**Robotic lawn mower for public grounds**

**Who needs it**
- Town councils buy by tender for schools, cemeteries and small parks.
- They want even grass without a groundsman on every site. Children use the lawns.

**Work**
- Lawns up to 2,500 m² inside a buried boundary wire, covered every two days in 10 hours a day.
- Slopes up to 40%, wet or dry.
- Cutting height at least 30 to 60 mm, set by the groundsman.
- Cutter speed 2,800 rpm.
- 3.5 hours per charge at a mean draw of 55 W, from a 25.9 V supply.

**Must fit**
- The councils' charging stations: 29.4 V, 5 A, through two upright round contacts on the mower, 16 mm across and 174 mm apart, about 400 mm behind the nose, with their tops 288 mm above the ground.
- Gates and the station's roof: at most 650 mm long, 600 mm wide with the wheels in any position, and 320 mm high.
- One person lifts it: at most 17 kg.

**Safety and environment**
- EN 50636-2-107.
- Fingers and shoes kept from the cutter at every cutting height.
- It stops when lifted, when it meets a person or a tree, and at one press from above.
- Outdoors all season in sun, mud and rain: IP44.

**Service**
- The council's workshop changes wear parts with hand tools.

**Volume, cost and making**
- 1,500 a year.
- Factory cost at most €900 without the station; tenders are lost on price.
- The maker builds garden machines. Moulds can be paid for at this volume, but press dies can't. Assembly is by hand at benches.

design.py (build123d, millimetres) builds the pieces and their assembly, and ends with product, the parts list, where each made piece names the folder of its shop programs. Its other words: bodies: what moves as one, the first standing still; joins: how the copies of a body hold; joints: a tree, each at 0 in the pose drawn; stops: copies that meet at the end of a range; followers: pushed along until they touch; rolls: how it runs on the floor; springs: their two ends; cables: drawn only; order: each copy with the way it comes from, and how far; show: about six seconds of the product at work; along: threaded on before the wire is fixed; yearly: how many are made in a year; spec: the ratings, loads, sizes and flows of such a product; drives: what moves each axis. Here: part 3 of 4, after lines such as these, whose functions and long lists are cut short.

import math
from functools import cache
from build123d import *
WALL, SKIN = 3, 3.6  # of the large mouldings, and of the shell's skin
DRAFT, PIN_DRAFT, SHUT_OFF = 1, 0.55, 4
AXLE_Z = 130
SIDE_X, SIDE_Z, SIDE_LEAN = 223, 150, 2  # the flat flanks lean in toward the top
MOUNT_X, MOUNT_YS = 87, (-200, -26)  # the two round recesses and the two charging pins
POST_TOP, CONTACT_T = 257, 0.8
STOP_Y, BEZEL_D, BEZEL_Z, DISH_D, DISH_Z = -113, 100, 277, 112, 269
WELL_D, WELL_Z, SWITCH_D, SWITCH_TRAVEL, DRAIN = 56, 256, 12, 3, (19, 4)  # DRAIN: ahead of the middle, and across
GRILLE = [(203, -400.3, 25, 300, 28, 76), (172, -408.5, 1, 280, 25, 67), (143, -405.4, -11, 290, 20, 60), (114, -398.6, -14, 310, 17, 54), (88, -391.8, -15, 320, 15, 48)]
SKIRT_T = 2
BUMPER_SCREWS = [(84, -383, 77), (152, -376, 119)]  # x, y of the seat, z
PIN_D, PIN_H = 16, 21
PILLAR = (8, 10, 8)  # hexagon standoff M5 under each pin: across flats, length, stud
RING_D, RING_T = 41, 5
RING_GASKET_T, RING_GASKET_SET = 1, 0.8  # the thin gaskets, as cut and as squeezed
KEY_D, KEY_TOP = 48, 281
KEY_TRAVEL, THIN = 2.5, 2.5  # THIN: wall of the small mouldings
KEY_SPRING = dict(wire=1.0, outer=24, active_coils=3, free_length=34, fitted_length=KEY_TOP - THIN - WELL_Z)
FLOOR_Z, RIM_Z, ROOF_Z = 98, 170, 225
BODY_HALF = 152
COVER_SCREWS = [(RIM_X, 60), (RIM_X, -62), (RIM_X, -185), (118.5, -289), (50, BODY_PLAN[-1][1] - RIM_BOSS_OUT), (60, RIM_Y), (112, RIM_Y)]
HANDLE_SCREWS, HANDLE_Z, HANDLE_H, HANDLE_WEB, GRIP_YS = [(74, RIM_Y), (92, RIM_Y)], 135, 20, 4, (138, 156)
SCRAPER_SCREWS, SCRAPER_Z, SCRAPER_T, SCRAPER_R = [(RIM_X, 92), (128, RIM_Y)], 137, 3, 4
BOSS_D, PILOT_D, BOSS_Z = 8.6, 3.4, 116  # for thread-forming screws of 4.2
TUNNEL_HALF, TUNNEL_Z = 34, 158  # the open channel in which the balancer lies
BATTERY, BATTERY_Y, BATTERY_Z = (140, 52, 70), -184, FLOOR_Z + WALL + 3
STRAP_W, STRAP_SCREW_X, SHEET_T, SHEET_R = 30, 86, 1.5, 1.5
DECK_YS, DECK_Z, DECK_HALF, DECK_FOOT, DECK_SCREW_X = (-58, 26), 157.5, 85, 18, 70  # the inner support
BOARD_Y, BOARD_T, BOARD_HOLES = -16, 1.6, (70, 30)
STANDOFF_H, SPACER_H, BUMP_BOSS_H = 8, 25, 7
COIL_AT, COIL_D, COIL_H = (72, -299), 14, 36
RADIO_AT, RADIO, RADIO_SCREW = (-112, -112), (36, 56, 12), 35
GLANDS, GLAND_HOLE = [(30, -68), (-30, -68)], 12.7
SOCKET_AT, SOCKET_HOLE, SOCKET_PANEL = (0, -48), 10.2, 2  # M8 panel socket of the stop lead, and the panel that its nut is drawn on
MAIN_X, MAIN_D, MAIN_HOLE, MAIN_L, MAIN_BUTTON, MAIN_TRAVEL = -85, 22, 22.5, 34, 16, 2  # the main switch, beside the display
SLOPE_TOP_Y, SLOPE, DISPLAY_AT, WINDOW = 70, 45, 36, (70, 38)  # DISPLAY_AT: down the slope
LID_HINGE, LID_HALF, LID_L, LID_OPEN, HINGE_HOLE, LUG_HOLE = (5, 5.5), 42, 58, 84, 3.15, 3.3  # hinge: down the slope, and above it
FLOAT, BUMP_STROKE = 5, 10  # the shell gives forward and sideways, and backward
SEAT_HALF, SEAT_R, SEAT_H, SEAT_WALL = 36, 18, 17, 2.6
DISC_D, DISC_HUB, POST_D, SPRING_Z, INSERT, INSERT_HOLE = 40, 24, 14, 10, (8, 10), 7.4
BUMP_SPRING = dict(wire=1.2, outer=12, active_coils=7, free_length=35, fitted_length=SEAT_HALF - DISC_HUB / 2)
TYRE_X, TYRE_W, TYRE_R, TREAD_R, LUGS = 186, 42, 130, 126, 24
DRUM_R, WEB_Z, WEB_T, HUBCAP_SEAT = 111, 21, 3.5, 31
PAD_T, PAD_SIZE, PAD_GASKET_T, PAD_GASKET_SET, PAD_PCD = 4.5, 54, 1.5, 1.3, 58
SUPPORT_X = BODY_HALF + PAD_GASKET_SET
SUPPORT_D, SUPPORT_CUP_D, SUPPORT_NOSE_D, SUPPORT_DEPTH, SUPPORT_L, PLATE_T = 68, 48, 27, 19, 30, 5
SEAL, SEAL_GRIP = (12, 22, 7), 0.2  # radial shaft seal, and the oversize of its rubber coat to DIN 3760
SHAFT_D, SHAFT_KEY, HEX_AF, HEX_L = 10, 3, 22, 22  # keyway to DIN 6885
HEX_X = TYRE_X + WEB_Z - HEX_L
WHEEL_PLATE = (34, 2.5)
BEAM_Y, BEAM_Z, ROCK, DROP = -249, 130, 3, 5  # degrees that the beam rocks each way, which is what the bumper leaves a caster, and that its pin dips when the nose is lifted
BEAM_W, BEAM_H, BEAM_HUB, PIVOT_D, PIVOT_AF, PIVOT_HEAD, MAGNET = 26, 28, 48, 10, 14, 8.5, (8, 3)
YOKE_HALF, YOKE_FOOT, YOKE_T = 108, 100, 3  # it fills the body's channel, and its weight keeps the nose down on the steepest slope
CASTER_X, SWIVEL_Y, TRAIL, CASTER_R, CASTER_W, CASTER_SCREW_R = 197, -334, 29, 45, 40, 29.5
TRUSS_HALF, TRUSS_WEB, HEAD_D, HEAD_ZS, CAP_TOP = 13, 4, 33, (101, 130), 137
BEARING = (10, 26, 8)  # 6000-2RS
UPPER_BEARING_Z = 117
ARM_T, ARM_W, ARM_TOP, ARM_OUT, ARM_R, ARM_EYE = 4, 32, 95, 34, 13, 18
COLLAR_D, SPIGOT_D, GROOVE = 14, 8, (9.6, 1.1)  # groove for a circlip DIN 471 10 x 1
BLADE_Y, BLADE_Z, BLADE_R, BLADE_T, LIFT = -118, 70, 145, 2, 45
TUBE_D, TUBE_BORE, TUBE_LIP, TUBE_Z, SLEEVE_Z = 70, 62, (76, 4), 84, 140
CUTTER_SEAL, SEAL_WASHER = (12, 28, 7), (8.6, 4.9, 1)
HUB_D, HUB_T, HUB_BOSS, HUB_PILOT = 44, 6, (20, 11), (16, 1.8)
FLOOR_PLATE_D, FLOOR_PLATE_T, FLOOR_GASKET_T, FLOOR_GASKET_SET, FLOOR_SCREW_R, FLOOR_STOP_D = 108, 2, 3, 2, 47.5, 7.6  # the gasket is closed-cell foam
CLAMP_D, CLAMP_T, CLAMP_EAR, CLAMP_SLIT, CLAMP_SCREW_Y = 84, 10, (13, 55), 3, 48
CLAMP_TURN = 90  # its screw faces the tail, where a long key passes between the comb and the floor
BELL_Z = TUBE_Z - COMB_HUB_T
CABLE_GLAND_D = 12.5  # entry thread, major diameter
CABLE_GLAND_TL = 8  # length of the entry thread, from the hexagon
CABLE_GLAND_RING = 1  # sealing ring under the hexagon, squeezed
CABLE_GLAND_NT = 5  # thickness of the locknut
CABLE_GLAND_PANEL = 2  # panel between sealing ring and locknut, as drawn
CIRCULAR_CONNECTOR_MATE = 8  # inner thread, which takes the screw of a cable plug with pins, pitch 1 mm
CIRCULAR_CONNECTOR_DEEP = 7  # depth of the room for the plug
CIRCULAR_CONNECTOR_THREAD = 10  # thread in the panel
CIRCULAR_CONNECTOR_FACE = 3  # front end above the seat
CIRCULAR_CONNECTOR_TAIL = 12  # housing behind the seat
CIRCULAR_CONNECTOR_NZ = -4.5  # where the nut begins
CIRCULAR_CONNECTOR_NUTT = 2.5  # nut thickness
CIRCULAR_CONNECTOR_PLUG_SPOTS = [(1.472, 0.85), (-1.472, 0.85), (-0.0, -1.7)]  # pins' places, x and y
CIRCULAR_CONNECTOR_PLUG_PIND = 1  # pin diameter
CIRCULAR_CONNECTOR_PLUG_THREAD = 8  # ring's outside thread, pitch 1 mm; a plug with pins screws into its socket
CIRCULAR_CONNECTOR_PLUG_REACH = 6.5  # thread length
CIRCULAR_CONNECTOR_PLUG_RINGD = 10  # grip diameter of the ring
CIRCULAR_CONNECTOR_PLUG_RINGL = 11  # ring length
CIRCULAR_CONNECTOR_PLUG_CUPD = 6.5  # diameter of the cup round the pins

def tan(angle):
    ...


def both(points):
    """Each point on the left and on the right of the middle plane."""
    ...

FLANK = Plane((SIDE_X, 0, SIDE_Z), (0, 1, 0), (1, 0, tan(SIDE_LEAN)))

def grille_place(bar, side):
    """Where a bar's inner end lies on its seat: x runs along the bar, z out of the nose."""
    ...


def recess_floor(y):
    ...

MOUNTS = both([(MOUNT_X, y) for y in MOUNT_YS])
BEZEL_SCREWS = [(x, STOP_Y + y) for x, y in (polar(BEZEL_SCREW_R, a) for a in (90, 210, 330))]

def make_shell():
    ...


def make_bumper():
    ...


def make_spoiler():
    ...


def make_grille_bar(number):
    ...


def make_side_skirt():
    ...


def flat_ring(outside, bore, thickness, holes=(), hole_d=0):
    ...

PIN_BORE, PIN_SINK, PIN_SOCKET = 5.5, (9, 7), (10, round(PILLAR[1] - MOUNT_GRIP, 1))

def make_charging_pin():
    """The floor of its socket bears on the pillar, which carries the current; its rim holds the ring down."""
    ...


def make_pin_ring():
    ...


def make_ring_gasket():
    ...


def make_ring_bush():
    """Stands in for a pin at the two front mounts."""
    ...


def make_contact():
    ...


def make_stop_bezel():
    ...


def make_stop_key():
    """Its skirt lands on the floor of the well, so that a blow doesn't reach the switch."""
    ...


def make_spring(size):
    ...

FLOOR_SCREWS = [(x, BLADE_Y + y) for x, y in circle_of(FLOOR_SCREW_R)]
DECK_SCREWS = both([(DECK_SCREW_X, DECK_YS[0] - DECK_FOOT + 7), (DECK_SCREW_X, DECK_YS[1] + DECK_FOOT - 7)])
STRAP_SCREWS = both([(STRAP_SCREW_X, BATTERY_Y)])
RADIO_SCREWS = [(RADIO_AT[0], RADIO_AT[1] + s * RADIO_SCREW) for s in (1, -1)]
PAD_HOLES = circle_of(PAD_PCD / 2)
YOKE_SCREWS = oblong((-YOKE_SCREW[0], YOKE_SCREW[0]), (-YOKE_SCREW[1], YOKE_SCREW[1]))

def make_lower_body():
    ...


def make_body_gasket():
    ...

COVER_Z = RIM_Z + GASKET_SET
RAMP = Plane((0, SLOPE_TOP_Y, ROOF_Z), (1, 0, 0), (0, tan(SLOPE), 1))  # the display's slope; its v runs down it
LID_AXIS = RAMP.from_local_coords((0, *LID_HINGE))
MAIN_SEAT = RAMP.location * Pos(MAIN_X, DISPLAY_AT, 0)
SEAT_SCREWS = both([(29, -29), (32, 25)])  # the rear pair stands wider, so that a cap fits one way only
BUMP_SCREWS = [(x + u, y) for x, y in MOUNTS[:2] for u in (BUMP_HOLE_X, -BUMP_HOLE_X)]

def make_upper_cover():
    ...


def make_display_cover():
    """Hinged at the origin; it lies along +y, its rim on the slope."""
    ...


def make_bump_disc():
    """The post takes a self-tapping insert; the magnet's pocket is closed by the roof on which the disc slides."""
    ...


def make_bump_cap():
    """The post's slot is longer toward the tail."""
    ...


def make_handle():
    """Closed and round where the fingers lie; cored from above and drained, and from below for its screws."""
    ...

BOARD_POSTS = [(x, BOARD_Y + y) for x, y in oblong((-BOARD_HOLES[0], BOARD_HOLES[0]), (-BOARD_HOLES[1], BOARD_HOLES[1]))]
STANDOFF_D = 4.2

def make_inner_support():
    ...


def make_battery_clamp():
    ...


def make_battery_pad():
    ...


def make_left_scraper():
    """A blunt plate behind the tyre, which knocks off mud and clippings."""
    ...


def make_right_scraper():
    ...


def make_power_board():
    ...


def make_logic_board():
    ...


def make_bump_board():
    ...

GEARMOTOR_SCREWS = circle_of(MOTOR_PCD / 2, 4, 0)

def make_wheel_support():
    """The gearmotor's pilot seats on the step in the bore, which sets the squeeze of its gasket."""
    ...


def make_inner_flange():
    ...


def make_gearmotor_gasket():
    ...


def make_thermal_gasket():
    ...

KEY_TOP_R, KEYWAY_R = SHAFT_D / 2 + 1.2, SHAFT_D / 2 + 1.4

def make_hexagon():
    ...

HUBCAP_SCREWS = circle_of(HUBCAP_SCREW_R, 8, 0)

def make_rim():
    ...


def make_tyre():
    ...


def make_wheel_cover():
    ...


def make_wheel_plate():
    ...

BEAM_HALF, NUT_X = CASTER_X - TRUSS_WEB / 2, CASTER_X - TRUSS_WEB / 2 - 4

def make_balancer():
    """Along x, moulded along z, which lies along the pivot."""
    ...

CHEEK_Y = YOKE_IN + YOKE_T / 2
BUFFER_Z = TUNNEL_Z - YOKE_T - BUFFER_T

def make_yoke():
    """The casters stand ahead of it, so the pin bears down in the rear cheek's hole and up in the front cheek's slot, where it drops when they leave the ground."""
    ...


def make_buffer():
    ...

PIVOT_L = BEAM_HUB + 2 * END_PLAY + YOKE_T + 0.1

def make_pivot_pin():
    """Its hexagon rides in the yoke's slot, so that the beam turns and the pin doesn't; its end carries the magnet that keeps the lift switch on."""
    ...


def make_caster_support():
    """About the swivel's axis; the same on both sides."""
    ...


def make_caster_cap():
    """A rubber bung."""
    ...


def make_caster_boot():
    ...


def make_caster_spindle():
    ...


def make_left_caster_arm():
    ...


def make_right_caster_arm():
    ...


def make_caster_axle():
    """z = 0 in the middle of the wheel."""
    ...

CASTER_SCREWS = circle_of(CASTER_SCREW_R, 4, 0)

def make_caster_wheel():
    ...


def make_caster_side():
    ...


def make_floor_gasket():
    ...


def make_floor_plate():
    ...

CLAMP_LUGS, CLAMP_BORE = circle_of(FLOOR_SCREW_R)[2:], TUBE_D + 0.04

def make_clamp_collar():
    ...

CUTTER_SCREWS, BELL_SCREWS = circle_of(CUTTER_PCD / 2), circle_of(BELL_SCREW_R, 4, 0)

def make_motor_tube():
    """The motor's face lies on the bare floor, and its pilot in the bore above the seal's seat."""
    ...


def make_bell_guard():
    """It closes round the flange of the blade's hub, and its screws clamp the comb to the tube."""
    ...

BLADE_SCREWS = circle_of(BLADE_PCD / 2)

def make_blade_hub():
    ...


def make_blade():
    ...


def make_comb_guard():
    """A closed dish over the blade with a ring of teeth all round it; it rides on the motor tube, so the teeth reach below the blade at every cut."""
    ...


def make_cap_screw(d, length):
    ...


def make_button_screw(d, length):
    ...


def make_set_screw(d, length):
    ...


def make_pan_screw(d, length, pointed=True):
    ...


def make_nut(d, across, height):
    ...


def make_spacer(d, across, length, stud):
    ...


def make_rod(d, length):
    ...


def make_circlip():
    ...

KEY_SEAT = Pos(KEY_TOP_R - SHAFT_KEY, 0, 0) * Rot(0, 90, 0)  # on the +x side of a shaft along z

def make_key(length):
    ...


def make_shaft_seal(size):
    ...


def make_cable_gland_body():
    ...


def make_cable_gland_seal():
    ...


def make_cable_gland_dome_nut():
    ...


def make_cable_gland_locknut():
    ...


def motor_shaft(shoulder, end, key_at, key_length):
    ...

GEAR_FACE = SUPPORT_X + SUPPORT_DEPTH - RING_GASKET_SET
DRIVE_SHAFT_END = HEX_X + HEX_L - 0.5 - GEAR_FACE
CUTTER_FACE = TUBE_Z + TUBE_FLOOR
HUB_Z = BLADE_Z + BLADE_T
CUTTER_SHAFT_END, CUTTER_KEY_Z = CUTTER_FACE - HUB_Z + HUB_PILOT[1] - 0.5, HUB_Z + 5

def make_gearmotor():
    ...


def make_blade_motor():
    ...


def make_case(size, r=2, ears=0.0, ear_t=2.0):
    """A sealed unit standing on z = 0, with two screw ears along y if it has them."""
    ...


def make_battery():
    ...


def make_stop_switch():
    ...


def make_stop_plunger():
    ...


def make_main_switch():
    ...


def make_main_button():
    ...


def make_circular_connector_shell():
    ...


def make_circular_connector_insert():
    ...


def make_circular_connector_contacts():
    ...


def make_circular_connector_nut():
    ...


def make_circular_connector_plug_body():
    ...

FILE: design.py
def make_circular_connector_plug_ring():
    with BuildPart() as ring:
        Cylinder(CIRCULAR_CONNECTOR_PLUG_THREAD / 2, CIRCULAR_CONNECTOR_PLUG_RINGL, align=(Align.CENTER, Align.CENTER, Align.MIN))
        chamfer(ring.faces().sort_by(Axis.Z)[0].edges(), 0.4)
        with BuildSketch(Plane.XY.offset(CIRCULAR_CONNECTOR_PLUG_REACH)):
            Circle(CIRCULAR_CONNECTOR_PLUG_RINGD / 2)
            with PolarLocations(CIRCULAR_CONNECTOR_PLUG_RINGD / 2, 24):
                Rectangle(0.7, 0.7, mode=Mode.SUBTRACT)
        extrude(amount=CIRCULAR_CONNECTOR_PLUG_RINGL - CIRCULAR_CONNECTOR_PLUG_REACH)
        Cylinder(CIRCULAR_CONNECTOR_PLUG_CUPD / 2 + 0.1, 3 * CIRCULAR_CONNECTOR_PLUG_RINGL, mode=Mode.SUBTRACT)
    return ring.part


def make_circular_connector_plug_pins():
    with BuildPart() as pins:
        with BuildSketch(Plane.XY.offset(1.5)):
            with Locations(*CIRCULAR_CONNECTOR_PLUG_SPOTS):
                Circle(CIRCULAR_CONNECTOR_PLUG_PIND / 2)
        extrude(amount=CIRCULAR_CONNECTOR_PLUG_RINGL - 1.5)
        chamfer(pins.faces().group_by(Axis.Z)[0].edges(), 0.2 * CIRCULAR_CONNECTOR_PLUG_PIND)
    return pins.part


# ======== Where the copies stand
def seat(at, way=(0, 0, 1)):
    """A place whose z points along the way: for a screw, toward its head."""
    return Plane(at, z_dir=way).location


DOWN = Rot(180, 0, 0)
AXLES = [Pos(0, 0, AXLE_Z) * Rot(0, 90 * s, 0) * Rot(0, 0, 90 + 90 * s) for s in (1, -1)]  # left, right; z outward, x up
WHEELS = [axle * Pos(0, 0, TYRE_X) for axle in AXLES]
SWIVELS = [Pos(s * CASTER_X, SWIVEL_Y, 0) for s in (1, -1)]
CASTERS = [swivel * Pos(0, TRAIL, CASTER_R) * Rot(0, 90 * s, 0) for swivel, s in zip(SWIVELS, (1, -1))]
CUTTER = Pos(0, BLADE_Y, 0)
CLAMP = CUTTER * Pos(0, 0, TUBE_Z) * Rot(0, 0, CLAMP_TURN)
SEATS = [Pos(x, y, ROOF_Z) for x, y in MOUNTS]
RINGS = [Pos(x, y, recess_floor(y) + RING_GASKET_SET) for x, y in MOUNTS]
SPRING_SEATS = [place * Rot(0, 0, a) * Pos(DISC_HUB / 2, 0, SPRING_Z) * Rot(0, 90, 0) for place in SEATS for a in (0, 90, 180, 270)]

PIVOT = Pos(0, BEAM_Y, BEAM_Z) * Rot(90, 0, 0)
PIVOT_PIN = Pos(0, BEAM_Y - BEAM_HUB / 2 - 0.1, BEAM_Z) * Rot(-90, 0, 0)
POWER_Z = DECK_Z - SHEET_T + STANDOFF_H
LOGIC_Z = POWER_Z + BOARD_T + SPACER_H
BUMP_Z = ROOF_Z - WALL - BUMP_BOSS_H - BOARD_T
PLATE_Z = FLOOR_Z - FLOOR_GASKET_SET - FLOOR_PLATE_T
DISPLAY, GPS_ANTENNA, GSM_ANTENNA = (86, 50, 8), (25, 25, 7), (60, 14, 1.2)
LIFT_SWITCH, LIFT_Z = (28, 14, 6), BEAM_Z + 3  # ahead of the magnet and a little above it, on the dry side of the wall
LIFT_SEAT = Plane((0, BEAM_Y - TUNNEL_HALF - WALL - (TUNNEL_Z + WALL - LIFT_Z) * tan(DRAFT), LIFT_Z), (1, 0, 0), (0, -1, tan(DRAFT)))
GPS_AT, GSM_Y, GSM_Z = (0, BEAM_Y, TUNNEL_Z + WALL), -160, 155  # both stay in the lower body, with the radio
GSM_SEAT = Plane((WALL - BODY_HALF + (RIM_Z - GSM_Z) * tan(DRAFT), GSM_Y, GSM_Z), (0, 1, 0), (1, 0, tan(DRAFT)))
SOCKET = Pos(*SOCKET_AT, ROOF_Z) * Rot(0, 0, -90)  # keyed so that the lead leaves toward the front
PLUG = SOCKET * Pos(0, 0, CIRCULAR_CONNECTOR_FACE - CIRCULAR_CONNECTOR_PLUG_REACH)

if __name__ == "__main__":
    bars = [make_grille_bar(number) for number in range(len(GRILLE))]
    skirt, pin, bush, ring, ring_gasket, contact = make_side_skirt(), make_charging_pin(), make_ring_bush(), make_pin_ring(), make_ring_gasket(), make_contact()
    disc, bump_cap, bump_spring, bump_board = make_bump_disc(), make_bump_cap(), make_spring(BUMP_SPRING), make_bump_board()
    support, inner_flange, thermal_gasket, hexagon = make_wheel_support(), make_inner_flange(), make_thermal_gasket(), make_hexagon()
    rim, tyre, wheel_cover, wheel_plate = make_rim(), make_tyre(), make_wheel_cover(), make_wheel_plate()
    truss, caster_cap, boot, spindle, axle = make_caster_support(), make_caster_cap(), make_caster_boot(), make_caster_spindle(), make_caster_axle()
    caster_wheel, caster_side, gearmotor_gasket = make_caster_wheel(), make_caster_side(), make_gearmotor_gasket()
    gearmotor, drive_shaft, drive_key, seal = make_gearmotor(), motor_shaft(HEX_X - GEAR_FACE, DRIVE_SHAFT_END, HEX_X + HEX_L / 2 - GEAR_FACE, 16), make_key(16), make_shaft_seal(SEAL)
    inner_ring, outer_ring, circlip = flat_ring(15.1, BEARING[0], BEARING[2]), flat_ring(BEARING[1], 15.2, BEARING[2]), make_circlip()
    gland, gland_seal, dome_nut, locknut = make_cable_gland_body(), make_cable_gland_seal(), make_cable_gland_dome_nut(), make_cable_gland_locknut()
    long_screw, screw, short_screw, small_screw = make_pan_screw(4.2, 25), make_pan_screw(4.2, 16), make_pan_screw(3.5, 13), make_pan_screw(2.9, 9.5)
    bumper_screw, board_screw, spacer, standoff = make_pan_screw(4.2, 13), make_pan_screw(3, 6, False), make_spacer(3, 5.5, SPACER_H, 6), flat_ring(STANDOFF_D, 3, STANDOFF_H)
    m4x12, m4x16, m5x16, m6x20, set_screw = make_cap_screw(4, 12), make_cap_screw(4, 16), make_cap_screw(5, 16), make_cap_screw(6, 20), make_set_screw(5, 4)
    cutter_screw, blade_screw, bush_screw, axle_screw = make_button_screw(4, 20), make_button_screw(5, 8), make_button_screw(5, 16), make_button_screw(6, 10)
    m6_nut, wide_washer, insert = make_nut(6, 10, 5.2), flat_ring(18, 6.4, 1.6), flat_ring(INSERT[0], 5, -INSERT[1])
    caster_screw, magnet, coil, hinge_pin = make_pan_screw(3.5, 32), make_rod(*MAGNET), make_rod(COIL_D, COIL_H), make_rod(3, 14)
    pillar, pin_screw, bell_screw, seal_washer = make_spacer(5, *PILLAR), make_cap_screw(5, 20), make_button_screw(4, 12), flat_ring(*SEAL_WASHER)
    bearing_spacer = flat_ring(COLLAR_D, BEARING[0] + 0.2, UPPER_BEARING_Z - HEAD_ZS[0] - BEARING[2])
    bearing_seats = [*(s * Pos(0, 0, z) for s in SWIVELS for z in (HEAD_ZS[0], UPPER_BEARING_Z)), *(c * Pos(0, 0, -BEARING[2] / 2) for c in CASTERS)]
    assembly = Compound(children=[
        Pos() * make_lower_body(),  # Lower body-1
        Pos(0, 0, RIM_Z) * make_body_gasket(),  # Body gasket-1
        Pos() * make_upper_cover(),  # Upper cover-1
        *[Pos(x, y, COVER_Z + WALL) * screw for x, y in both(COVER_SCREWS)],  # Cover screw
        Pos() * make_handle(),  # Handle-1
        *[Pos(x, y, HANDLE_Z - HANDLE_WEB) * DOWN * screw for x, y in both(HANDLE_SCREWS)],  # Handle screw
        Pos() * make_left_scraper(),  # Left scraper-1
        Pos() * make_right_scraper(),  # Right scraper-1
        *[Pos(x, y, SCRAPER_Z - SCRAPER_T) * DOWN * screw for x, y in both(SCRAPER_SCREWS)],  # Scraper screw
        Pos(0, BATTERY_Y, BATTERY_Z) * make_battery(),  # Battery-1
        Pos(0, BATTERY_Y, BATTERY_Z + BATTERY[2]) * make_battery_pad(),  # Battery pad-1
        Pos(0, BATTERY_Y, 0) * make_battery_clamp(),  # Battery clamp-1
        *[Pos(x, y, BOSS_Z + SHEET_T) * screw for x, y in STRAP_SCREWS],  # Battery screw
        Pos() * make_inner_support(),  # Inner support-1
        *[Pos(x, y, BOSS_Z + SHEET_T) * screw for x, y in DECK_SCREWS],  # Inner support screw
        *[Pos(x, y, DECK_Z - SHEET_T) * standoff for x, y in BOARD_POSTS],  # Standoff
        Pos(0, BOARD_Y, POWER_Z) * make_power_board(),  # Power board-1
        *[Pos(x, y, POWER_Z + BOARD_T) * spacer for x, y in BOARD_POSTS],  # Board spacer
        Pos(0, BOARD_Y, LOGIC_Z) * make_logic_board(),  # Logic board-1
        *[Pos(x, y, LOGIC_Z + BOARD_T) * board_screw for x, y in BOARD_POSTS],  # Board screw
        Pos(*RADIO_AT, BOSS_Z) * make_case(RADIO, 3, RADIO_SCREW),  # Radio module-1
        *[Pos(x, y, BOSS_Z + 2) * screw for x, y in RADIO_SCREWS],  # Radio screw
        Pos(GPS_AT) * make_case(GPS_ANTENNA),  # Satellite antenna-1
        GSM_SEAT.location * make_case(GSM_ANTENNA),  # Mobile antenna-1
        *[Pos(x, y, FLOOR_Z + WALL) * coil for x, y in both([COIL_AT])],  # Boundary coil
        LIFT_SEAT.location * make_case(LIFT_SWITCH),  # Lift switch-1
        RAMP.location * Pos(0, DISPLAY_AT, -WALL) * DOWN * make_case(DISPLAY),  # Display-1
        RAMP.location * Pos(0, *LID_HINGE) * make_display_cover(),  # Display cover-1
        *[seat((s * (LID_HALF - 9), LID_AXIS.Y, LID_AXIS.Z), (s, 0, 0)) * hinge_pin for s in (1, -1)],  # Hinge pin
        MAIN_SEAT * make_main_switch(),  # Main switch-1
        MAIN_SEAT * make_main_button(),  # Main switch button-1
        MAIN_SEAT * Pos(0, 0, -WALL) * DOWN * make_nut(MAIN_D, 26, 3),  # Main switch nut-1
        SOCKET * make_circular_connector_shell(),  # Stop socket-1
        SOCKET * make_circular_connector_insert(),  # Socket insert-1
        SOCKET * make_circular_connector_contacts(),  # Socket contacts-1
        SOCKET * Pos(0, 0, SOCKET_PANEL - WALL) * make_circular_connector_nut(),  # Socket nut-1
        PLUG * make_circular_connector_plug_body(),  # Stop plug-1
        PLUG * make_circular_connector_plug_ring(),  # Stop plug ring-1
        PLUG * make_circular_connector_plug_pins(),  # Stop plug pins-1
        *[Pos(x, y, ROOF_Z) * gland for x, y in GLANDS],  # Gland body
        *[Pos(x, y, ROOF_Z) * gland_seal for x, y in GLANDS],  # Gland seal
        *[Pos(x, y, ROOF_Z) * dome_nut for x, y in GLANDS],  # Gland dome nut
        *[Pos(x, y, ROOF_Z - WALL + CABLE_GLAND_PANEL) * locknut for x, y in GLANDS],  # Gland locknut
        *[Pos(x, y, BUMP_Z) * bump_board for x, y in MOUNTS[:2]],  # Bump board
        *[Pos(x, y, BUMP_Z) * DOWN * small_screw for x, y in BUMP_SCREWS],  # Bump board screw
        *[place * disc for place in SEATS],  # Bump disc
        *[place * Pos(0, 0, POST_TOP - ROOF_Z) * insert for place in SEATS],  # Post insert
        *[place * magnet for place in SEATS[:2]],  # Bump magnet
        *[place * bump_spring for place in SPRING_SEATS],  # Bump spring
        *[place * Pos(0, 0, SEAT_H) * bump_cap for place in SEATS],  # Bump cap
        *[place * Pos(x, y, SEAT_H + THIN) * short_screw for place in SEATS for x, y in SEAT_SCREWS],  # Bump cap screw
        Pos() * make_shell(),  # Shell-1
        Pos() * make_bumper(),  # Bumper-1
        *[seat((x, y + THIN, z), (0, 1, 0)) * bumper_screw for x, y, z in both(BUMPER_SCREWS)],  # Bumper screw
        Pos() * make_spoiler(),  # Spoiler-1
        *[grille_place(GRILLE[0], s) * Pos(0, 0, 0.08) * bars[0] for s in (1, -1)],  # Grille bar A
        *[grille_place(GRILLE[1], s) * Pos(0, 0, 0.08) * bars[1] for s in (1, -1)],  # Grille bar B
        *[grille_place(GRILLE[2], s) * Pos(0, 0, 0.08) * bars[2] for s in (1, -1)],  # Grille bar C
        *[grille_place(GRILLE[3], s) * Pos(0, 0, 0.08) * bars[3] for s in (1, -1)],  # Grille bar D
        *[grille_place(GRILLE[4], s) * Pos(0, 0, 0.08) * bars[4] for s in (1, -1)],  # Grille bar E
        FLANK.location * skirt,  # Side skirt-1
        Plane((-SIDE_X, 0, SIDE_Z), (0, 1, 0), (1, 0, -tan(SIDE_LEAN))).location * Pos(0, 0, -SKIRT_T) * skirt,  # Side skirt-2
        *[place * Pos(0, 0, -RING_GASKET_SET) * ring_gasket for place in RINGS],  # Ring gasket
        *[place * ring for place in RINGS],  # Pin ring
        *[place * Pos(0, 0, RING_T) * bush for place in RINGS[:2]],  # Ring bush
        *[place * Pos(0, 0, RING_T + 1) * bush_screw for place in RINGS[:2]],  # Bush screw
        *[place * Pos(0, 0, RING_T) * pin for place in RINGS[2:]],  # Charging pin
        *[place * Pos(0, 0, RING_T + PIN_H - PIN_SINK[1]) * pin_screw for place in RINGS[2:]],  # Pin screw
        *[Pos(x, y, POST_TOP) * Rot(0, 0, 180 * (x > 0)) * contact for x, y in MOUNTS[2:]],  # Charging contact
        *[Pos(x, y, POST_TOP + CONTACT_T) * pillar for x, y in MOUNTS[2:]],  # Contact pillar
        Pos(0, STOP_Y, DISH_Z) * make_stop_bezel(),  # Stop bezel-1
        *[Pos(x, y, DISH_Z - WALL) * DOWN * small_screw for x, y in BEZEL_SCREWS],  # Bezel screw
        Pos(0, STOP_Y, KEY_TOP) * make_stop_key(),  # Stop key-1
        Pos(0, STOP_Y, WELL_Z) * make_spring(KEY_SPRING),  # Key spring-1
        Pos(0, STOP_Y, WELL_Z) * make_stop_switch(),  # Stop switch-1
        Pos(0, STOP_Y, WELL_Z) * make_stop_plunger(),  # Stop switch plunger-1
        Pos(0, STOP_Y, WELL_Z - WALL) * DOWN * make_nut(SWITCH_D, 15, 2.5),  # Switch nut-1
        *[a * Pos(0, 0, GEAR_FACE) * gearmotor for a in AXLES],  # Drive gearmotor
        *[a * Pos(0, 0, GEAR_FACE) * drive_shaft for a in AXLES],  # Drive shaft
        *[a * Pos(0, 0, SUPPORT_X) * support for a in AXLES],  # Wheel support
        *[a * Pos(x, y, SUPPORT_X + SUPPORT_DEPTH + PLATE_T) * m4x12 for a in AXLES for x, y in GEARMOTOR_SCREWS],  # Gearmotor screw with thread lock
        *[a * Pos(0, 0, GEAR_FACE) * gearmotor_gasket for a in AXLES],  # Gearmotor gasket
        *[a * Pos(0, 0, SUPPORT_X + SUPPORT_L - SEAL[2]) * seal for a in AXLES],  # Shaft seal
        *[a * Pos(0, 0, BODY_HALF) * thermal_gasket for a in AXLES],  # Thermal gasket
        *[a * Pos(0, 0, BODY_HALF - PAD_T) * Rot(0, -PIN_DRAFT, 0) * Pos(0, 0, -PLATE_T) * inner_flange for a in AXLES],  # Inner flange
        *[a * Pos(x, y, SUPPORT_X + PLATE_T) * m4x16 for a in AXLES for x, y in PAD_HOLES],  # Support screw with thread lock
        *[a * Pos(0, 0, HEX_X + HEX_L / 2) * KEY_SEAT * drive_key for a in AXLES],  # Drive key
        *[a * Pos(0, 0, HEX_X) * hexagon for a in AXLES],  # Hexagon
        *[a * Pos(KEY_TOP_R + 4, 0, HEX_X + HEX_L / 2) * Rot(0, 90, 0) * set_screw for a in AXLES],  # Set screw
        *[w * rim for w in WHEELS],  # Rim
        *[w * tyre for w in WHEELS],  # Tyre
        *[w * Pos(0, 0, WEB_Z + WEB_T) * wheel_plate for w in WHEELS],  # Wheel plate
        *[w * Pos(0, 0, WEB_Z + WEB_T + WHEEL_PLATE[1]) * m5x16 for w in WHEELS],  # Wheel screw with thread lock
        *[w * wheel_cover for w in WHEELS],  # Wheel cover
        *[w * Pos(x, y, HUBCAP_SEAT + THIN) * short_screw for w in WHEELS for x, y in HUBCAP_SCREWS],  # Wheel cover screw
        Pos(0, BEAM_Y, 0) * make_yoke(),  # Yoke-1
        *[Pos(x, BEAM_Y + y, TUNNEL_Z - YOKE_T) * DOWN * screw for x, y in YOKE_SCREWS],  # Yoke screw
        Pos(0, BEAM_Y, BUFFER_Z) * make_buffer(),  # Buffer-1
        PIVOT * make_balancer(),  # Balancer-1
        PIVOT_PIN * Pos(0, 0, -PIVOT_HEAD) * magnet,  # Lift magnet-1
        PIVOT_PIN * make_pivot_pin(),  # Pivot pin-1
        PIVOT_PIN * Pos(0, 0, PIVOT_L + 0.05) * circlip,  # Pivot circlip-1
        *[s * truss for s in SWIVELS],  # Caster support
        *[Pos(s * NUT_X, BEAM_Y, BEAM_Z) * Rot(0, -90 * s, 0) * Rot(0, 0, 90) * m6_nut for s in (1, -1)],  # Balancer nut
        *[seat((s * (CASTER_X + TRUSS_WEB / 2), BEAM_Y, BEAM_Z), (s, 0, 0)) * wide_washer for s in (1, -1)],  # Balancer washer
        *[seat((s * (CASTER_X + TRUSS_WEB / 2 + 1.6), BEAM_Y, BEAM_Z), (s, 0, 0)) * m6x20 for s in (1, -1)],  # Balancer bolt with thread lock
        *[place * outer_ring for place in bearing_seats],  # Caster bearing outer ring
        *[place * inner_ring for place in bearing_seats],  # Caster bearing inner ring
        *[s * Pos(0, 0, HEAD_ZS[0] + BEARING[2]) * bearing_spacer for s in SWIVELS],  # Bearing spacer
        *[s * Pos(0, 0, ARM_TOP) * spindle for s in SWIVELS],  # Caster spindle
        *[s * Pos(0, 0, ARM_TOP) * boot for s in SWIVELS],  # Caster boot
        *[s * Pos(0, 0, UPPER_BEARING_Z + BEARING[2] + 0.1) * circlip for s in SWIVELS],  # Spindle circlip
        *[s * Pos(0, 0, HEAD_ZS[1]) * caster_cap for s in SWIVELS],  # Caster cap
        SWIVELS[0] * make_left_caster_arm(),  # Left caster arm-1
        SWIVELS[1] * make_right_caster_arm(),  # Right caster arm-1
        *[c * axle for c in CASTERS],  # Caster axle
        *[c * Pos(0, 0, -BEARING[2] / 2 - 1.1) * circlip for c in CASTERS],  # Axle circlip
        *[c * Pos(0, 0, ARM_OUT) * wide_washer for c in CASTERS],  # Axle washer
        *[c * Pos(0, 0, ARM_OUT + 1.6) * axle_screw for c in CASTERS],  # Axle screw with thread lock
        *[c * caster_wheel for c in CASTERS],  # Caster wheel
        *[c * caster_side for c in CASTERS],  # Caster wheel side
        *[c * Pos(x, y, CASTER_W / 2) * caster_screw for c in CASTERS for x, y in CASTER_SCREWS],  # Caster wheel screw
        CUTTER * Pos(0, 0, FLOOR_Z - FLOOR_GASKET_T) * make_floor_gasket(),  # Floor gasket-1
        CUTTER * Pos(0, 0, PLATE_Z) * make_floor_plate(),  # Floor plate-1
        *[Pos(x, y, PLATE_Z) * DOWN * screw for x, y in FLOOR_SCREWS[1:3]],  # Floor plate screw
        CLAMP * make_clamp_collar(),  # Clamp collar-1
        *[CLAMP * Pos(x, y, 0) * DOWN * long_screw for x, y in CLAMP_LUGS],  # Collar screw
        CLAMP * seat((CLAMP_EAR[0], CLAMP_SCREW_Y, CLAMP_T / 2), (1, 0, 0)) * make_cap_screw(5, 25),  # Clamp screw-1
        CUTTER * Pos(0, 0, TUBE_Z) * make_motor_tube(),  # Motor tube-1
        CUTTER * Pos(0, 0, TUBE_Z + CUTTER_SEAL[2]) * DOWN * make_shaft_seal(CUTTER_SEAL),  # Blade shaft seal-1
        CUTTER * Pos(0, 0, CUTTER_FACE) * DOWN * make_blade_motor(),  # Blade motor-1
        CUTTER * Pos(0, 0, CUTTER_FACE) * DOWN * motor_shaft(CUTTER_FACE - HUB_Z - HUB_BOSS[1], CUTTER_SHAFT_END, CUTTER_FACE - CUTTER_KEY_Z, 10),  # Blade motor shaft-1
        CUTTER * make_comb_guard(),  # Comb guard-1
        CUTTER * Pos(0, 0, BELL_Z) * make_bell_guard(),  # Bell guard-1
        *[CUTTER * Pos(x, y, BELL_Z - THIN) * DOWN * bell_screw for x, y in BELL_SCREWS],  # Bell screw with thread lock
        *[CUTTER * Pos(x, y, TUBE_Z) * DOWN * seal_washer for x, y in CUTTER_SCREWS],  # Sealing washer
        *[CUTTER * Pos(x, y, TUBE_Z - SEAL_WASHER[2]) * DOWN * cutter_screw for x, y in CUTTER_SCREWS],  # Blade motor screw with thread lock
        CUTTER * Pos(0, 0, CUTTER_KEY_Z) * KEY_SEAT * make_key(10),  # Hub key-1
        CUTTER * Pos(0, 0, HUB_Z) * make_blade_hub(),  # Blade hub-1
        CUTTER * Pos(0, 0, HUB_Z - HUB_PILOT[1]) * DOWN * flat_ring(15, 5.3, 1),  # Hub washer-1
        CUTTER * Pos(0, 0, HUB_Z - HUB_PILOT[1] - 1) * DOWN * make_button_screw(5, 12),  # Hub screw with thread lock-1
        CUTTER * Pos(0, 0, BLADE_Z) * make_blade(),  # Blade-1
        *[CUTTER * Pos(x, y, BLADE_Z) * DOWN * blade_screw for x, y in BLADE_SCREWS],  # Blade screw with thread lock
    ])


# ======== The product
def made(name, material, finish, **more):
    return {name: {"folder": name.lower().replace(" ", "_"), "material": material, "finish": finish, **more}}


def bought(what, *names, **more):
    return {name: {"bought": what, **more} for name in names}


def fasteners(sizes):
    """All screws are A2 stainless."""
    return {name: {"bought": size, "finish": "stainless steel"} for size, names in sizes.items() for name in names}


def copies(name, *numbers):
    return [f"{name}-{k}" for k in numbers]


def every(name, count):
    return copies(name, *range(1, count + 1))


def share(name, k, count):
    """The k-th set of count copies."""
    return copies(name, *range(count * (k - 1) + 1, count * k + 1))


def one(k, *names):
    return [f"{name}-{k}" for name in names]


def tapped(d, pitch, spots, start, end):
    return [{"male": False, "d": d, "pitch": pitch, "from": [x, y, start], "to": [x, y, end]} for x, y in spots]


def put(what, way=None, travel=None, **more):
    return {"put": [what] if isinstance(what, str) else what, **({"from": list(way), "travel": travel} if way else {}), **more}


UP, UNDER, AHEAD, BEHIND = (0, 0, 1), (0, 0, -1), (0, -1, 0), (0, 1, 0)
SIDES = [(1, "left", (1, 0, 0), (-1, 0, 0)), (2, "right", (-1, 0, 0), (1, 0, 0))]  # number, name, outward, inward
BARS = [f"Grille bar {letter}" for letter in "ABCDE"]
GLOSS, MATT, DARK, STEEL = "#08080a paint", "#2a2a2c plastic", "#1c1c1e plastic", "stainless steel"
GEARMOTOR = "brushless motor with planetary gearbox 42 mm, 24 V 30 W, 100:1, 4.5 Nm, with Hall sensor encoder and spring-applied brake 0.1 Nm, 24 V 6 W"
BLADE_MOTOR = "brushless motor 57 mm, 24 V 120 W, 0.4 Nm at 3000 rpm, with Hall sensor encoder"
STOP_SWITCH = "sealed push switch 12 mm, IP67, normally closed, 2 A, opens after 1 mm of its 3"
MAIN_SWITCH = "sealed latching push switch 22 mm, on-off, IP67, 20 A at 36 V DC"
STOP_SOCKET = "circular connector M8 A, 3 pins, panel, front mount, 60 V, 3 A"
STOP_PLUG = "circular cable plug M8 A, 3 pins, angled, 60 V, 3 A"
GLAND = "cable gland PG7, cable 3 to 6.5 mm, nylon, IP68"

PIECES = {
    **made("Shell", "ASA", GLOSS), **made("Bumper", "PP", MATT), **made("Spoiler", "ASA", GLOSS), **made("Side skirt", "ASA", "#b4b6ba plastic"),
    **{k: v for name in BARS for k, v in made(name, "aluminium 5052-H32", "aluminium").items()},
    **made("Charging pin", "stainless steel 303", "chrome"), **made("Ring bush", "stainless steel 303", STEEL), **made("Pin ring", "ASA", GLOSS), **made("Ring gasket", "rubber EPDM", "black rubber"),
    **made("Charging contact", "brass C260", "tin"), **made("Stop bezel", "ASA", DARK), **made("Stop key", "ASA", "#c8141e plastic"), **made("Key spring", "stainless steel 304", STEEL),
    **made("Lower body", "PA6-GF30", DARK), **made("Upper cover", "PA6-GF30", DARK), **made("Body gasket", "foam", "black rubber"), **made("Handle", "PA6-GF30", DARK),
    **made("Left scraper", "stainless steel 304", "#2a2a2c paint"), **made("Right scraper", "stainless steel 304", "#2a2a2c paint"), **made("Comb guard", "PA6-GF30", DARK),
    **made("Battery clamp", "galvanised steel DX51D", "zinc steel"), **made("Inner support", "galvanised steel DX51D", "zinc steel"), **made("Display cover", "PC", "clear"),
    **made("Power board", "FR4", "green"), **made("Logic board", "FR4", "green"), **made("Bump board", "FR4", "green"),
    **made("Bump disc", "acetal (POM)", "white plastic"), **made("Bump cap", "PA6-GF30", DARK), **made("Bump spring", "stainless steel 304", STEEL),
    **made("Wheel support", "aluminium 6061-T6", "aluminium"), **made("Inner flange", "aluminium 5052-H32", "aluminium"), **made("Thermal gasket", "silicone", "grey rubber"), **made("Hexagon", "stainless steel 303", STEEL),
    **made("Rim", "PA6-GF30", DARK), **made("Tyre", "rubber EPDM", "black rubber"), **made("Wheel cover", "ASA", "#55575a plastic"), **made("Wheel plate", "stainless steel 304", STEEL),
    **made("Yoke", "stainless steel 304", STEEL), **made("Buffer", "rubber EPDM", "black rubber"), **made("Balancer", "PA6-GF30", MATT), **made("Pivot pin", "stainless steel 303", STEEL),
    **made("Caster support", "PA6-GF30", MATT), **made("Caster cap", "rubber EPDM", "black rubber"), **made("Caster boot", "rubber EPDM", "black rubber"), **made("Caster spindle", "structural steel S355", "zinc steel"),
    **made("Left caster arm", "structural steel S355", "zinc steel"), **made("Right caster arm", "structural steel S355", "zinc steel"), **made("Caster axle", "stainless steel 303", STEEL),
    **made("Caster wheel", "PP", MATT), **made("Caster wheel side", "PP", MATT),
    **made("Floor gasket", "foam", "black rubber"), **made("Floor plate", "stainless steel 304", STEEL), **made("Clamp collar", "aluminium 5052-H32", "aluminium"), **made("Motor tube", "aluminium 6061-T6", "aluminium"),
    **made("Gearmotor gasket", "rubber EPDM", "black rubber"), **made("Battery pad", "foam", "black rubber"),
    **made("Bell guard", "PA6-GF30", DARK), **made("Blade hub", "aluminium 6061-T6", "aluminium"), **made("Blade", "stainless steel 420", STEEL),
    **bought(GEARMOTOR, "Drive gearmotor", material="steel", finish="aluminium", grams=1070, threads=tapped(4, 0.7, GEARMOTOR_SCREWS, 0, -8)),
    **bought(GEARMOTOR, "Drive shaft", material="stainless steel", finish=STEEL, grams=32, threads=tapped(5, 0.8, [(0, 0)], DRIVE_SHAFT_END, DRIVE_SHAFT_END - 13)),
    **bought(BLADE_MOTOR, "Blade motor", material="steel", finish="black paint", grams=1030, threads=tapped(4, 0.7, CUTTER_SCREWS, 0, -10)),
    **bought(BLADE_MOTOR, "Blade motor shaft", material="stainless steel", finish=STEEL, grams=21, threads=tapped(5, 0.8, [(0, 0)], CUTTER_SHAFT_END, CUTTER_SHAFT_END - 13)),
    **bought("lithium-ion battery pack 25.9 V 10.5 Ah, 7S3P, cells of 3.5 Ah, with protection board and thermistor", "Battery", material="plastic", finish="blue plastic", grams=1080),
    **bought("radio module, 4G, GNSS and Bluetooth, CAN bus, 5 V 2 W", "Radio module", material="plastic", finish="grey plastic", grams=45),
    **bought("self-adhesive GNSS patch antenna 25 x 25", "Satellite antenna", material="ceramic", finish="beige plastic", grams=14),
    **bought("self-adhesive LTE antenna 60 x 14", "Mobile antenna", material="plastic", finish="black plastic", grams=3),
    **bought("potted ferrite pick-up coil 14 x 36, 100 mH", "Boundary coil", material="plastic", finish="black plastic", grams=18),
    **bought("sealed Hall switch, self-adhesive, 3.3 V, on at 15 mT, off at 10 mT", "Lift switch", material="plastic", finish="black plastic", grams=5),
    **bought("touch display module 3.2 inch, serial, 5 V 0.6 W, with sealing tape", "Display", material="glass", finish="#10141c plastic", grams=55),
    **bought(STOP_SWITCH, "Stop switch", material="plastic", finish="black plastic", grams=5, threads=[{"male": True, "d": SWITCH_D, "pitch": 0.75, "from": [0, 0, 0], "to": [0, 0, -13]}]),
    **bought(STOP_SWITCH, "Stop switch plunger", material="plastic", finish="red plastic", grams=1),
    **bought("panel nut M12 x 0.75", "Switch nut", material="brass", finish="nickel", grams=2, threads=tapped(SWITCH_D, 0.75, [(0, 0)], 0, 2.5)),
    **bought(MAIN_SWITCH, "Main switch", material="stainless steel", finish=STEEL, grams=34, threads=[{"male": True, "d": MAIN_D, "pitch": 1, "from": [0, 0, 0], "to": [0, 0, -16]}]),
    **bought(MAIN_SWITCH, "Main switch button", material="plastic", finish="green plastic", grams=3),
    **bought("panel nut M22 x 1", "Main switch nut", material="brass", finish="nickel", grams=5, threads=tapped(MAIN_D, 1, [(0, 0)], 0, 3)),

    **bought(STOP_SOCKET, "Stop socket", material="brass, nickel plated", finish="nickel", grams=5,
             threads=[{"male": True, "d": CIRCULAR_CONNECTOR_THREAD, "pitch": 0.75, "from": [0, 0, -CIRCULAR_CONNECTOR_TAIL], "to": [0, 0, 0]},
                      *tapped(CIRCULAR_CONNECTOR_MATE, 1, [(0, 0)], CIRCULAR_CONNECTOR_FACE - CIRCULAR_CONNECTOR_DEEP, CIRCULAR_CONNECTOR_FACE)]),
    **bought(STOP_SOCKET, "Socket insert", material="pa66", finish="black plastic", grams=0.7), **bought(STOP_SOCKET, "Socket contacts", material="brass, gold plated", finish="gold", grams=0.45),
    **bought(STOP_SOCKET, "Socket nut", material="brass, nickel plated", finish="nickel", grams=1,
             threads=tapped(CIRCULAR_CONNECTOR_THREAD, 0.75, [(0, 0)], CIRCULAR_CONNECTOR_NZ, CIRCULAR_CONNECTOR_NZ + CIRCULAR_CONNECTOR_NUTT)),
    **bought(STOP_PLUG, "Stop plug", material="pa66", finish="black plastic", grams=3), **bought(STOP_PLUG, "Stop plug pins", material="brass, gold plated", finish="gold", grams=0.23),
    **bought(STOP_PLUG, "Stop plug ring", material="brass, nickel plated", finish="nickel", grams=2.7,
             threads=[{"male": True, "d": CIRCULAR_CONNECTOR_PLUG_THREAD, "pitch": 1, "from": [0, 0, 0], "to": [0, 0, CIRCULAR_CONNECTOR_PLUG_REACH]}]),
    **bought("male-female hexagon standoff M5 x 10 + 8, 8 across flats, brass", "Contact pillar", material="brass", finish="nickel", grams=4.7,
             threads=[{"male": True, "d": 5, "pitch": 0.8, "from": [0, 0, 0], "to": [0, 0, -PILLAR[2]]}, *tapped(5, 0.8, [(0, 0)], PILLAR[1], PILLAR[1] - PILLAR[2])]),
    **bought("male-female hexagon standoff M3 x 25 + 6, 5.5 across flats, brass", "Board spacer", material="brass", finish="brass", grams=5.6,
             threads=[{"male": True, "d": 3, "pitch": 0.5, "from": [0, 0, 0], "to": [0, 0, -6]}, *tapped(3, 0.5, [(0, 0)], SPACER_H, SPACER_H - 6)]),
    **bought(GLAND, "Gland body", material="pa6", finish="light grey", grams=2.2,
             threads=[{"male": True, "d": CABLE_GLAND_D, "pitch": 1.27, "from": [0, 0, CABLE_GLAND_RING], "to": [0, 0, CABLE_GLAND_RING - CABLE_GLAND_TL]}]),
    **bought(GLAND, "Gland seal", material="rubber", finish="black", grams=0.6), **bought(GLAND, "Gland dome nut", material="pa6", finish="light grey", grams=1.4),
    **bought(GLAND, "Gland locknut", material="pa6", finish="light grey", grams=0.9, threads=tapped(CABLE_GLAND_D, 1.27, [(0, 0)], -CABLE_GLAND_PANEL, -CABLE_GLAND_PANEL - CABLE_GLAND_NT)),
    **bought("self-tapping threaded insert, M5 inside, 8 x 1 outside, 10 long, brass", "Post insert", material="brass", finish="brass", grams=2.4,
             threads=[{"male": True, "d": INSERT[0], "pitch": -1, "from": [0, 0, 0], "to": [0, 0, -INSERT[1]]}, *tapped(5, 0.8, [(0, 0)], 0, -INSERT[1])]),
    **bought("rotary shaft seal 12 x 22 x 7, type A, nbr", "Shaft seal", material="rubber NBR", finish="black rubber", grams=4),
    **bought("rotary shaft seal 12 x 28 x 7, type A, nbr", "Blade shaft seal", material="rubber NBR", finish="black rubber", grams=7),
    **bought("bonded seal M4, 4.9 x 8.6 x 1, stainless, nitrile", "Sealing washer", material="stainless steel", finish=STEEL, grams=0.3),
    **bought("bearing spacer sleeve 10.2 x 14 x 8, steel", "Bearing spacer", material="steel", finish="zinc steel", grams=4.5),
    **bought("parallel key DIN6885 A 3 x 3 x 16, steel C45", "Drive key", material="steel C45", finish="steel", grams=1.1),
    **bought("parallel key DIN6885 A 3 x 3 x 10, steel C45", "Hub key", material="steel C45", finish="steel", grams=0.7),
    **bought("shaft circlip DIN 471 10 x 1, stainless", "Pivot circlip", "Spindle circlip", "Axle circlip", material="stainless spring steel 301", finish=STEEL, grams=0.4, flexible=True),
    **bought("large washer ISO7093 M6, 18 x 1.6, stainless", "Balancer washer", "Axle washer", material="stainless steel", finish=STEEL, grams=2.8),
    **bought("large washer ISO7093 M5, 15 x 1, stainless", "Hub washer", material="stainless steel", finish=STEEL, grams=1.2),
    **{k: v for ring, grams in (("outer", 13), ("inner", 6)) for k, v in bought("sealed deep groove ball bearing 6000-2RS, 10 x 26 x 8", f"Caster bearing {ring} ring", material="steel", finish="steel", grams=grams).items()},
    **bought("ISO4032 M6", "Balancer nut"),
    **bought("MAGNET 8x3", "Bump magnet", "Lift magnet"), **bought("STANDOFF M3x8", "Standoff"), **bought("ISO2338 3x14", "Hinge pin"),
    **fasteners({"TAPPING 4.2x25": ("Collar screw",), "TAPPING 4.2x13": ("Bumper screw",), "TAPPING 2.9x9.5": ("Bump board screw", "Bezel screw"),
                 "TAPPING 4.2x16": ("Cover screw", "Handle screw", "Scraper screw", "Battery screw", "Inner support screw", "Radio screw", "Floor plate screw", "Yoke screw"),
                 "TAPPING 3.5x13": ("Bump cap screw", "Wheel cover screw"), "TAPPING 3.5x32": ("Caster wheel screw",), "ISO7045 M3x6": ("Board screw",), "ISO4026 M5x4": ("Set screw",),
                 "ISO4762 M4x12": ("Gearmotor screw with thread lock",), "ISO4762 M4x16": ("Support screw with thread lock",), "ISO4762 M5x16": ("Wheel screw with thread lock",), "ISO4762 M5x25": ("Clamp screw",),
                 "ISO4762 M5x20": ("Pin screw",), "ISO4762 M6x20": ("Balancer bolt with thread lock",), "ISO7380 M4x20": ("Blade motor screw with thread lock",), "ISO7380 M4x12": ("Bell screw with thread lock",),
                 "ISO7380 M5x8": ("Blade screw with thread lock",), "ISO7380 M5x12": ("Hub screw with thread lock",), "ISO7380 M5x16": ("Bush screw",), "ISO7380 M6x10": ("Axle screw with thread lock",)}),
}

BODIES = {
    "chassis": ["Lower body-1"],
    **{f"{side} wheel": [*one(k, "Drive shaft", "Drive key", "Hexagon", "Set screw", "Rim", "Tyre", "Wheel plate", "Wheel screw with thread lock", "Wheel cover"), *share("Wheel cover screw", k, 8)] for k, side, *_ in SIDES},
    "pivot pin": one(1, "Pivot pin", "Lift magnet", "Pivot circlip"),
    "balancer": ["Balancer-1", *every("Caster bearing outer ring", 4),
                 *(c for k in (1, 2) for c in one(k, "Caster support", "Balancer nut", "Balancer washer", "Balancer bolt with thread lock", "Caster cap"))],
    **{f"{side} swivel": [f"{side.title()} caster arm-1", *one(k, "Caster spindle", "Bearing spacer", "Caster boot", "Spindle circlip", "Caster axle", "Axle circlip", "Axle washer", "Axle screw with thread lock"),
                          *copies("Caster bearing inner ring", 2 * k - 1, 2 * k, 4 + k)] for k, side, *_ in SIDES},
    **{f"{side} caster": [*one(k, "Caster wheel", "Caster wheel side"), f"Caster bearing outer ring-{4 + k}", *share("Caster wheel screw", k, 4)] for k, side, *_ in SIDES},
    "cutting unit": [*one(1, "Motor tube", "Blade shaft seal", "Blade motor", "Comb guard", "Bell guard"), *(c for name in ("Sealing washer", "Blade motor screw with thread lock", "Bell screw with thread lock") for c in every(name, 4))],
    "blade": [*one(1, "Blade motor shaft", "Hub key", "Blade hub", "Hub washer", "Hub screw with thread lock", "Blade"), *every("Blade screw with thread lock", 4)],
    "shell": [*one(1, "Shell", "Bumper", "Spoiler", "Stop bezel", "Stop switch", "Switch nut", "Key spring"), *every("Bezel screw", 3),
              *(c for name in ("Bump disc", "Post insert", "Ring gasket", "Pin ring", "Bumper screw") for c in every(name, 4)),
              *(c for name in (*BARS, "Side skirt", "Bump magnet", "Ring bush", "Bush screw", "Charging pin", "Pin screw", "Charging contact", "Contact pillar") for c in every(name, 2))],
    "stop key": ["Stop key-1"],
    "switch plunger": ["Stop switch plunger-1"],
    "main switch button": ["Main switch button-1"],
    "display cover": ["Display cover-1", *every("Hinge pin", 2)],
}

JOINS = [
    *([c, "Shell-1", "glue"] for c in ("Spoiler-1", *(c for name in (*BARS, "Side skirt") for c in every(name, 2)))),
    ["Display-1", "Upper cover-1", "glue"], ["Blade shaft seal-1", "Motor tube-1", "press"],
    *([c, "Lower body-1", "glue"] for c in (*one(1, "Body gasket", "Lift switch", "Satellite antenna", "Mobile antenna"), *every("Boundary coil", 2))),
    *([c, "Inner support-1", "press"] for c in every("Standoff", 4)),  # clinched into the sheet
    *([f"Caster bearing outer ring-{n}", f"Caster support-{(n + 1) // 2}", "press"] for n in (1, 2, 3, 4)),
    *([*one(k, *names), "press"] for k in (1, 2) for names in (("Bump magnet", "Bump disc"), ("Shaft seal", "Wheel support"), ("Caster cap", "Caster support"), ("Caster boot", "Caster spindle"))),
    *([f"Caster bearing inner ring-{n}", f"Caster spindle-{(n + 1) // 2}", "press"] for n in (1, 2, 3, 4)),
    *([f"Caster bearing inner ring-{4 + k}", f"Caster axle-{k}", "press"] for k in (1, 2)),
    *([f"Caster spindle-{k}", f"{side.title()} caster arm-1", "weld"] for k, side, *_ in SIDES),
    *([c, "Display cover-1", "glue"] for c in every("Hinge pin", 2)),
    ["Socket insert-1", "Stop socket-1", "glue"],  # potted in its shell, as sold
    ["Lift magnet-1", "Pivot pin-1", "glue"], ["Buffer-1", "Yoke-1", "glue"], ["Battery pad-1", "Battery-1", "glue"],
]

JOINTS = [
    *({"name": f"{side} wheel", "type": "hinge", "on": "chassis", "moves": f"{side} wheel", "at": [out[0] * HEX_X, 0, AXLE_Z], "axis": [1, 0, 0]} for k, side, out, _ in SIDES),
    # The pin dips by the play of its hole in the rear cheek, with no axle of its own; the beam rocks on uneven ground, without being lifted
    {"name": "axle drop", "type": "hinge", "on": "chassis", "moves": "pivot pin", "at": [0, BEAM_Y + CHEEK_Y, BEAM_Z], "axis": [1, 0, 0], "range": [0, DROP], "lifted": True, "holds_by": "load"},
    {"name": "balancer", "type": "hinge", "on": "pivot pin", "moves": "balancer", "at": [0, BEAM_Y, BEAM_Z], "axis": [0, 1, 0], "range": [-ROCK, ROCK], "lifted": True, "holds_by": "load"},
    *({"name": f"{side} swivel", "type": "hinge", "on": "balancer", "moves": f"{side} swivel", "at": [out[0] * CASTER_X, SWIVEL_Y, UPPER_BEARING_Z], "axis": [0, 0, 1]} for k, side, out, _ in SIDES),
    *({"name": f"{side} caster", "type": "hinge", "on": f"{side} swivel", "moves": f"{side} caster", "at": [out[0] * CASTER_X, SWIVEL_Y + TRAIL, CASTER_R], "axis": [1, 0, 0]} for k, side, out, _ in SIDES),
    # The tube is round: while its clamp is loose it can also be turned, as far as its lead allows
    {"name": "cutting height", "type": "slide", "on": "chassis", "moves": "cutting unit", "at": [0, BLADE_Y, SLEEVE_Z], "axis": [0, 0, 1], "range": [-LIFT, 0], "holds_by": ["Clamp collar-1", "Motor tube-1"]},
    {"name": "blade", "type": "hinge", "on": "cutting unit", "moves": "blade", "at": [0, BLADE_Y, CUTTER_FACE], "axis": [0, 0, 1]},
    # The shell floats sideways and in yaw as well, by its forward play and on the same springs
    {"name": "shell float", "type": "slide", "on": "chassis", "moves": "shell", "at": [MOUNT_X, MOUNT_YS[0], ROOF_Z], "axis": [0, 1, 0], "range": [-FLOAT, BUMP_STROKE]},
    {"name": "stop key", "type": "slide", "on": "shell", "moves": "stop key", "at": [0, STOP_Y, DISH_Z], "axis": [0, 0, 1], "range": [-KEY_TRAVEL, 0]},
    {"name": "stop switch", "type": "slide", "on": "shell", "moves": "switch plunger", "at": [0, STOP_Y, WELL_Z], "axis": [0, 0, 1], "range": [-SWITCH_TRAVEL, 0]},
    {"name": "main switch", "type": "slide", "on": "chassis", "moves": "main switch button", "at": list(MAIN_SEAT.position), "axis": list(RAMP.z_dir), "range": [-MAIN_TRAVEL, 0], "holds_by": one(1, "Main switch", "Main switch button")},
    {"name": "display cover", "type": "hinge", "on": "chassis", "moves": "display cover", "at": list(LID_AXIS), "axis": [1, 0, 0], "range": [0, LID_OPEN], "holds_by": "hand"},
]

STOPS = [
    {"joint": "cutting height", "at": 0, "between": ["Comb guard-1", "Clamp collar-1"]}, {"joint": "cutting height", "at": -LIFT, "between": ["Motor tube-1", "Lower body-1"]},
    *({"joint": "shell float", "at": at, "between": ["Bump disc-1", "Bump cap-1"]} for at in (-FLOAT, BUMP_STROKE)),
    {"joint": "stop key", "at": 0, "between": ["Stop key-1", "Stop bezel-1"]}, {"joint": "stop key", "at": -KEY_TRAVEL, "between": ["Stop key-1", "Shell-1"]},
    *({"joint": "axle drop", "at": at, "between": ["Pivot pin-1", "Yoke-1"]} for at in (0, DROP)),
    *({"joint": "balancer", "at": s * ROCK, "between": ["Balancer-1", "Buffer-1"]} for s in (1, -1)),
    {"joint": "display cover", "at": 0, "between": ["Display cover-1", "Upper cover-1"]}, {"joint": "display cover", "at": LID_OPEN, "between": ["Display cover-1", "Spoiler-1"]},
]


def side_steps(k, side, out, inward):
    """The drive, the caster and the rear wheel of one side, each built aside."""
    rings = lambda n: [f"Caster bearing outer ring-{n}", f"Caster bearing inner ring-{n}"]
    return [
        {"group": f"{side} drive", "steps": [put(f"Wheel support-{k}"), put(f"Shaft seal-{k}", out, 15), put(f"Gearmotor gasket-{k}", inward, 25),
                                             put(one(k, "Drive gearmotor", "Drive shaft"), inward, 60), put(share("Gearmotor screw with thread lock", k, 4), out, 20),
                                             put(f"Drive key-{k}", UP, 15), put(f"Hexagon-{k}", out, 30), put(f"Set screw-{k}", UP, 15), put(f"Thermal gasket-{k}", inward, 150)]},
        {"group": f"{side} caster wheel", "steps": [put(f"Caster axle-{k}"), put(rings(4 + k), inward, 20), put(f"Axle circlip-{k}", inward, 10), put(f"Caster wheel-{k}", inward, 50),
                                                    put(f"Caster wheel side-{k}", out, 40), put(share("Caster wheel screw", k, 4), out, 20)]},
        {"group": f"{side} fork", "steps": [put(f"{side.title()} caster arm-1"), put(f"Caster spindle-{k}", UP, 15), put(f"Caster boot-{k}", UP, 45)]},
        {"group": f"{side} caster", "steps": [put(f"Caster support-{k}"), put(rings(2 * k - 1), UNDER, 15), put(f"Bearing spacer-{k}", UP, 25), put(rings(2 * k), UP, 20), put(f"@{side} fork", UNDER, 40), put(f"Spindle circlip-{k}", UP, 12),
                                              put(f"Caster cap-{k}", UP, 12), put(f"@{side} caster wheel", inward, 60), put(f"Axle washer-{k}", out, 10), put(f"Axle screw with thread lock-{k}", out, 20)]},
        {"group": f"{side} rim", "steps": [put(f"Rim-{k}"), put(f"Tyre-{k}", out, 45)]},
    ]


ORDER = [
    *(step for side in SIDES for step in side_steps(*side)),
    {"group": "beam", "steps": [put("Balancer-1"), put(every("Balancer nut", 2), AHEAD, 25)]},
    {"group": "front axle", "steps": [put("Yoke-1"), put("Buffer-1", UNDER, 50), put("@beam", UNDER, 50), put("Pivot pin-1", AHEAD, 70), put("Lift magnet-1", AHEAD, 10), put("Pivot circlip-1", BEHIND, 10)]},
    {"group": "motor tube", "steps": [put("Motor tube-1"), put(one(1, "Blade motor", "Blade motor shaft"), UP, 125), put(every("Sealing washer", 4), UNDER, 20),
                                      put(every("Blade motor screw with thread lock", 4), UNDER, 35), put("Blade shaft seal-1", UNDER, 25)]},
    {"group": "deck", "steps": [put("Inner support-1"), put(every("Standoff", 4), UNDER, 50)]},
    *({"group": f"disc {k}", "steps": [put(f"Bump disc-{k}"), put(f"Post insert-{k}", UP, 15), *([put(f"Bump magnet-{k}", UNDER, 10)] if k < 3 else [])]} for k in (1, 2, 3, 4)),
    {"group": "cover", "steps": [put("Upper cover-1"), put("Display-1", UNDER, 70), put(one(1, "Main switch", "Main switch button"), RAMP.z_dir, 50), put("Main switch nut-1", path=[list(RAMP.z_dir * -MAIN_L), [0, 0, -40]]),
                                 *(put(one(k, "Gland body", "Gland seal", "Gland dome nut"), UP, 15) for k in (1, 2)), put(one(1, "Stop socket", "Socket insert", "Socket contacts"), UP, 20), put([*every("Gland locknut", 2), "Socket nut-1"], UNDER, 60),
                                 put(every("Bump board", 2), UNDER, 60), put(every("Bump board screw", 4), UNDER, 60), put("Display cover-1", UP, 40), *(put(f"Hinge pin-{k}", out, 20) for k, _, out, _ in SIDES),
                                 *(put(f"@disc {k}", UP, 30) for k in (1, 2, 3, 4)), put(every("Bump spring", 16), UP, 30), put(every("Bump cap", 4), UP, 30), put(every("Bump cap screw", 16), UP, 30),
                                 put(every("Charging contact", 2), UP, 10), put(every("Contact pillar", 2), UP, 15)]},
    {"group": "shell", "steps": [put("Shell-1"), put([c for name in BARS for c in every(name, 2)], AHEAD, 30), put("Bumper-1", AHEAD, 80), put(every("Bumper screw", 4), BEHIND, 25), put("Spoiler-1", UP, 30),
                                 *(put(f"Side skirt-{k}", out, 15) for k, _, out, _ in SIDES), put(one(1, "Stop switch", "Stop switch plunger"), UP, 50), put("Switch nut-1", UNDER, 25),
                                 put("Key spring-1", UP, 35), put("Stop key-1", UP, 35), put("Stop bezel-1", UP, 25), put(every("Bezel screw", 3), UNDER, 20)]},
    put("Lower body-1"),
    put("Floor gasket-1", UNDER, 15), put("Floor plate-1", UNDER, 15), put(every("Floor plate screw", 2), UNDER, 25), put("Clamp collar-1", UNDER, 20), put(every("Collar screw", 2), UNDER, 35),
    put("@motor tube", UP, 110), put("Clamp screw-1", BEHIND, 30),
    *(step for k, side, out, _ in SIDES for step in (put(f"Inner flange-{k}", path=[[-6 * out[0], 0, 0], [0, 0, 80]]), put(f"@{side} drive", out, 170), put(share("Support screw with thread lock", k, 4), out, 45))),
    put("@front axle", UNDER, 70), put(every("Yoke screw", 4), UNDER, 70),
    *(step for k, side, out, _ in SIDES for step in (put(f"@{side} caster", out, 40), put(f"Balancer washer-{k}", out, 20), put(f"Balancer bolt with thread lock-{k}", out, 35))),
    put([*every("Boundary coil", 2), "Radio module-1", "Satellite antenna-1"], UP, 80), put("Lift switch-1", path=[[0, -10, 0], [0, 0, 50]]), put("Mobile antenna-1", path=[[10, 0, 0], [0, 0, 40]]), put(every("Radio screw", 2), UP, 70),
    put("@deck", UP, 70), put(every("Inner support screw", 4), UP, 70), put("Power board-1", UP, 20), put(every("Board spacer", 4), UP, 20), put("Logic board-1", UP, 20), put(every("Board screw", 4), UP, 15),
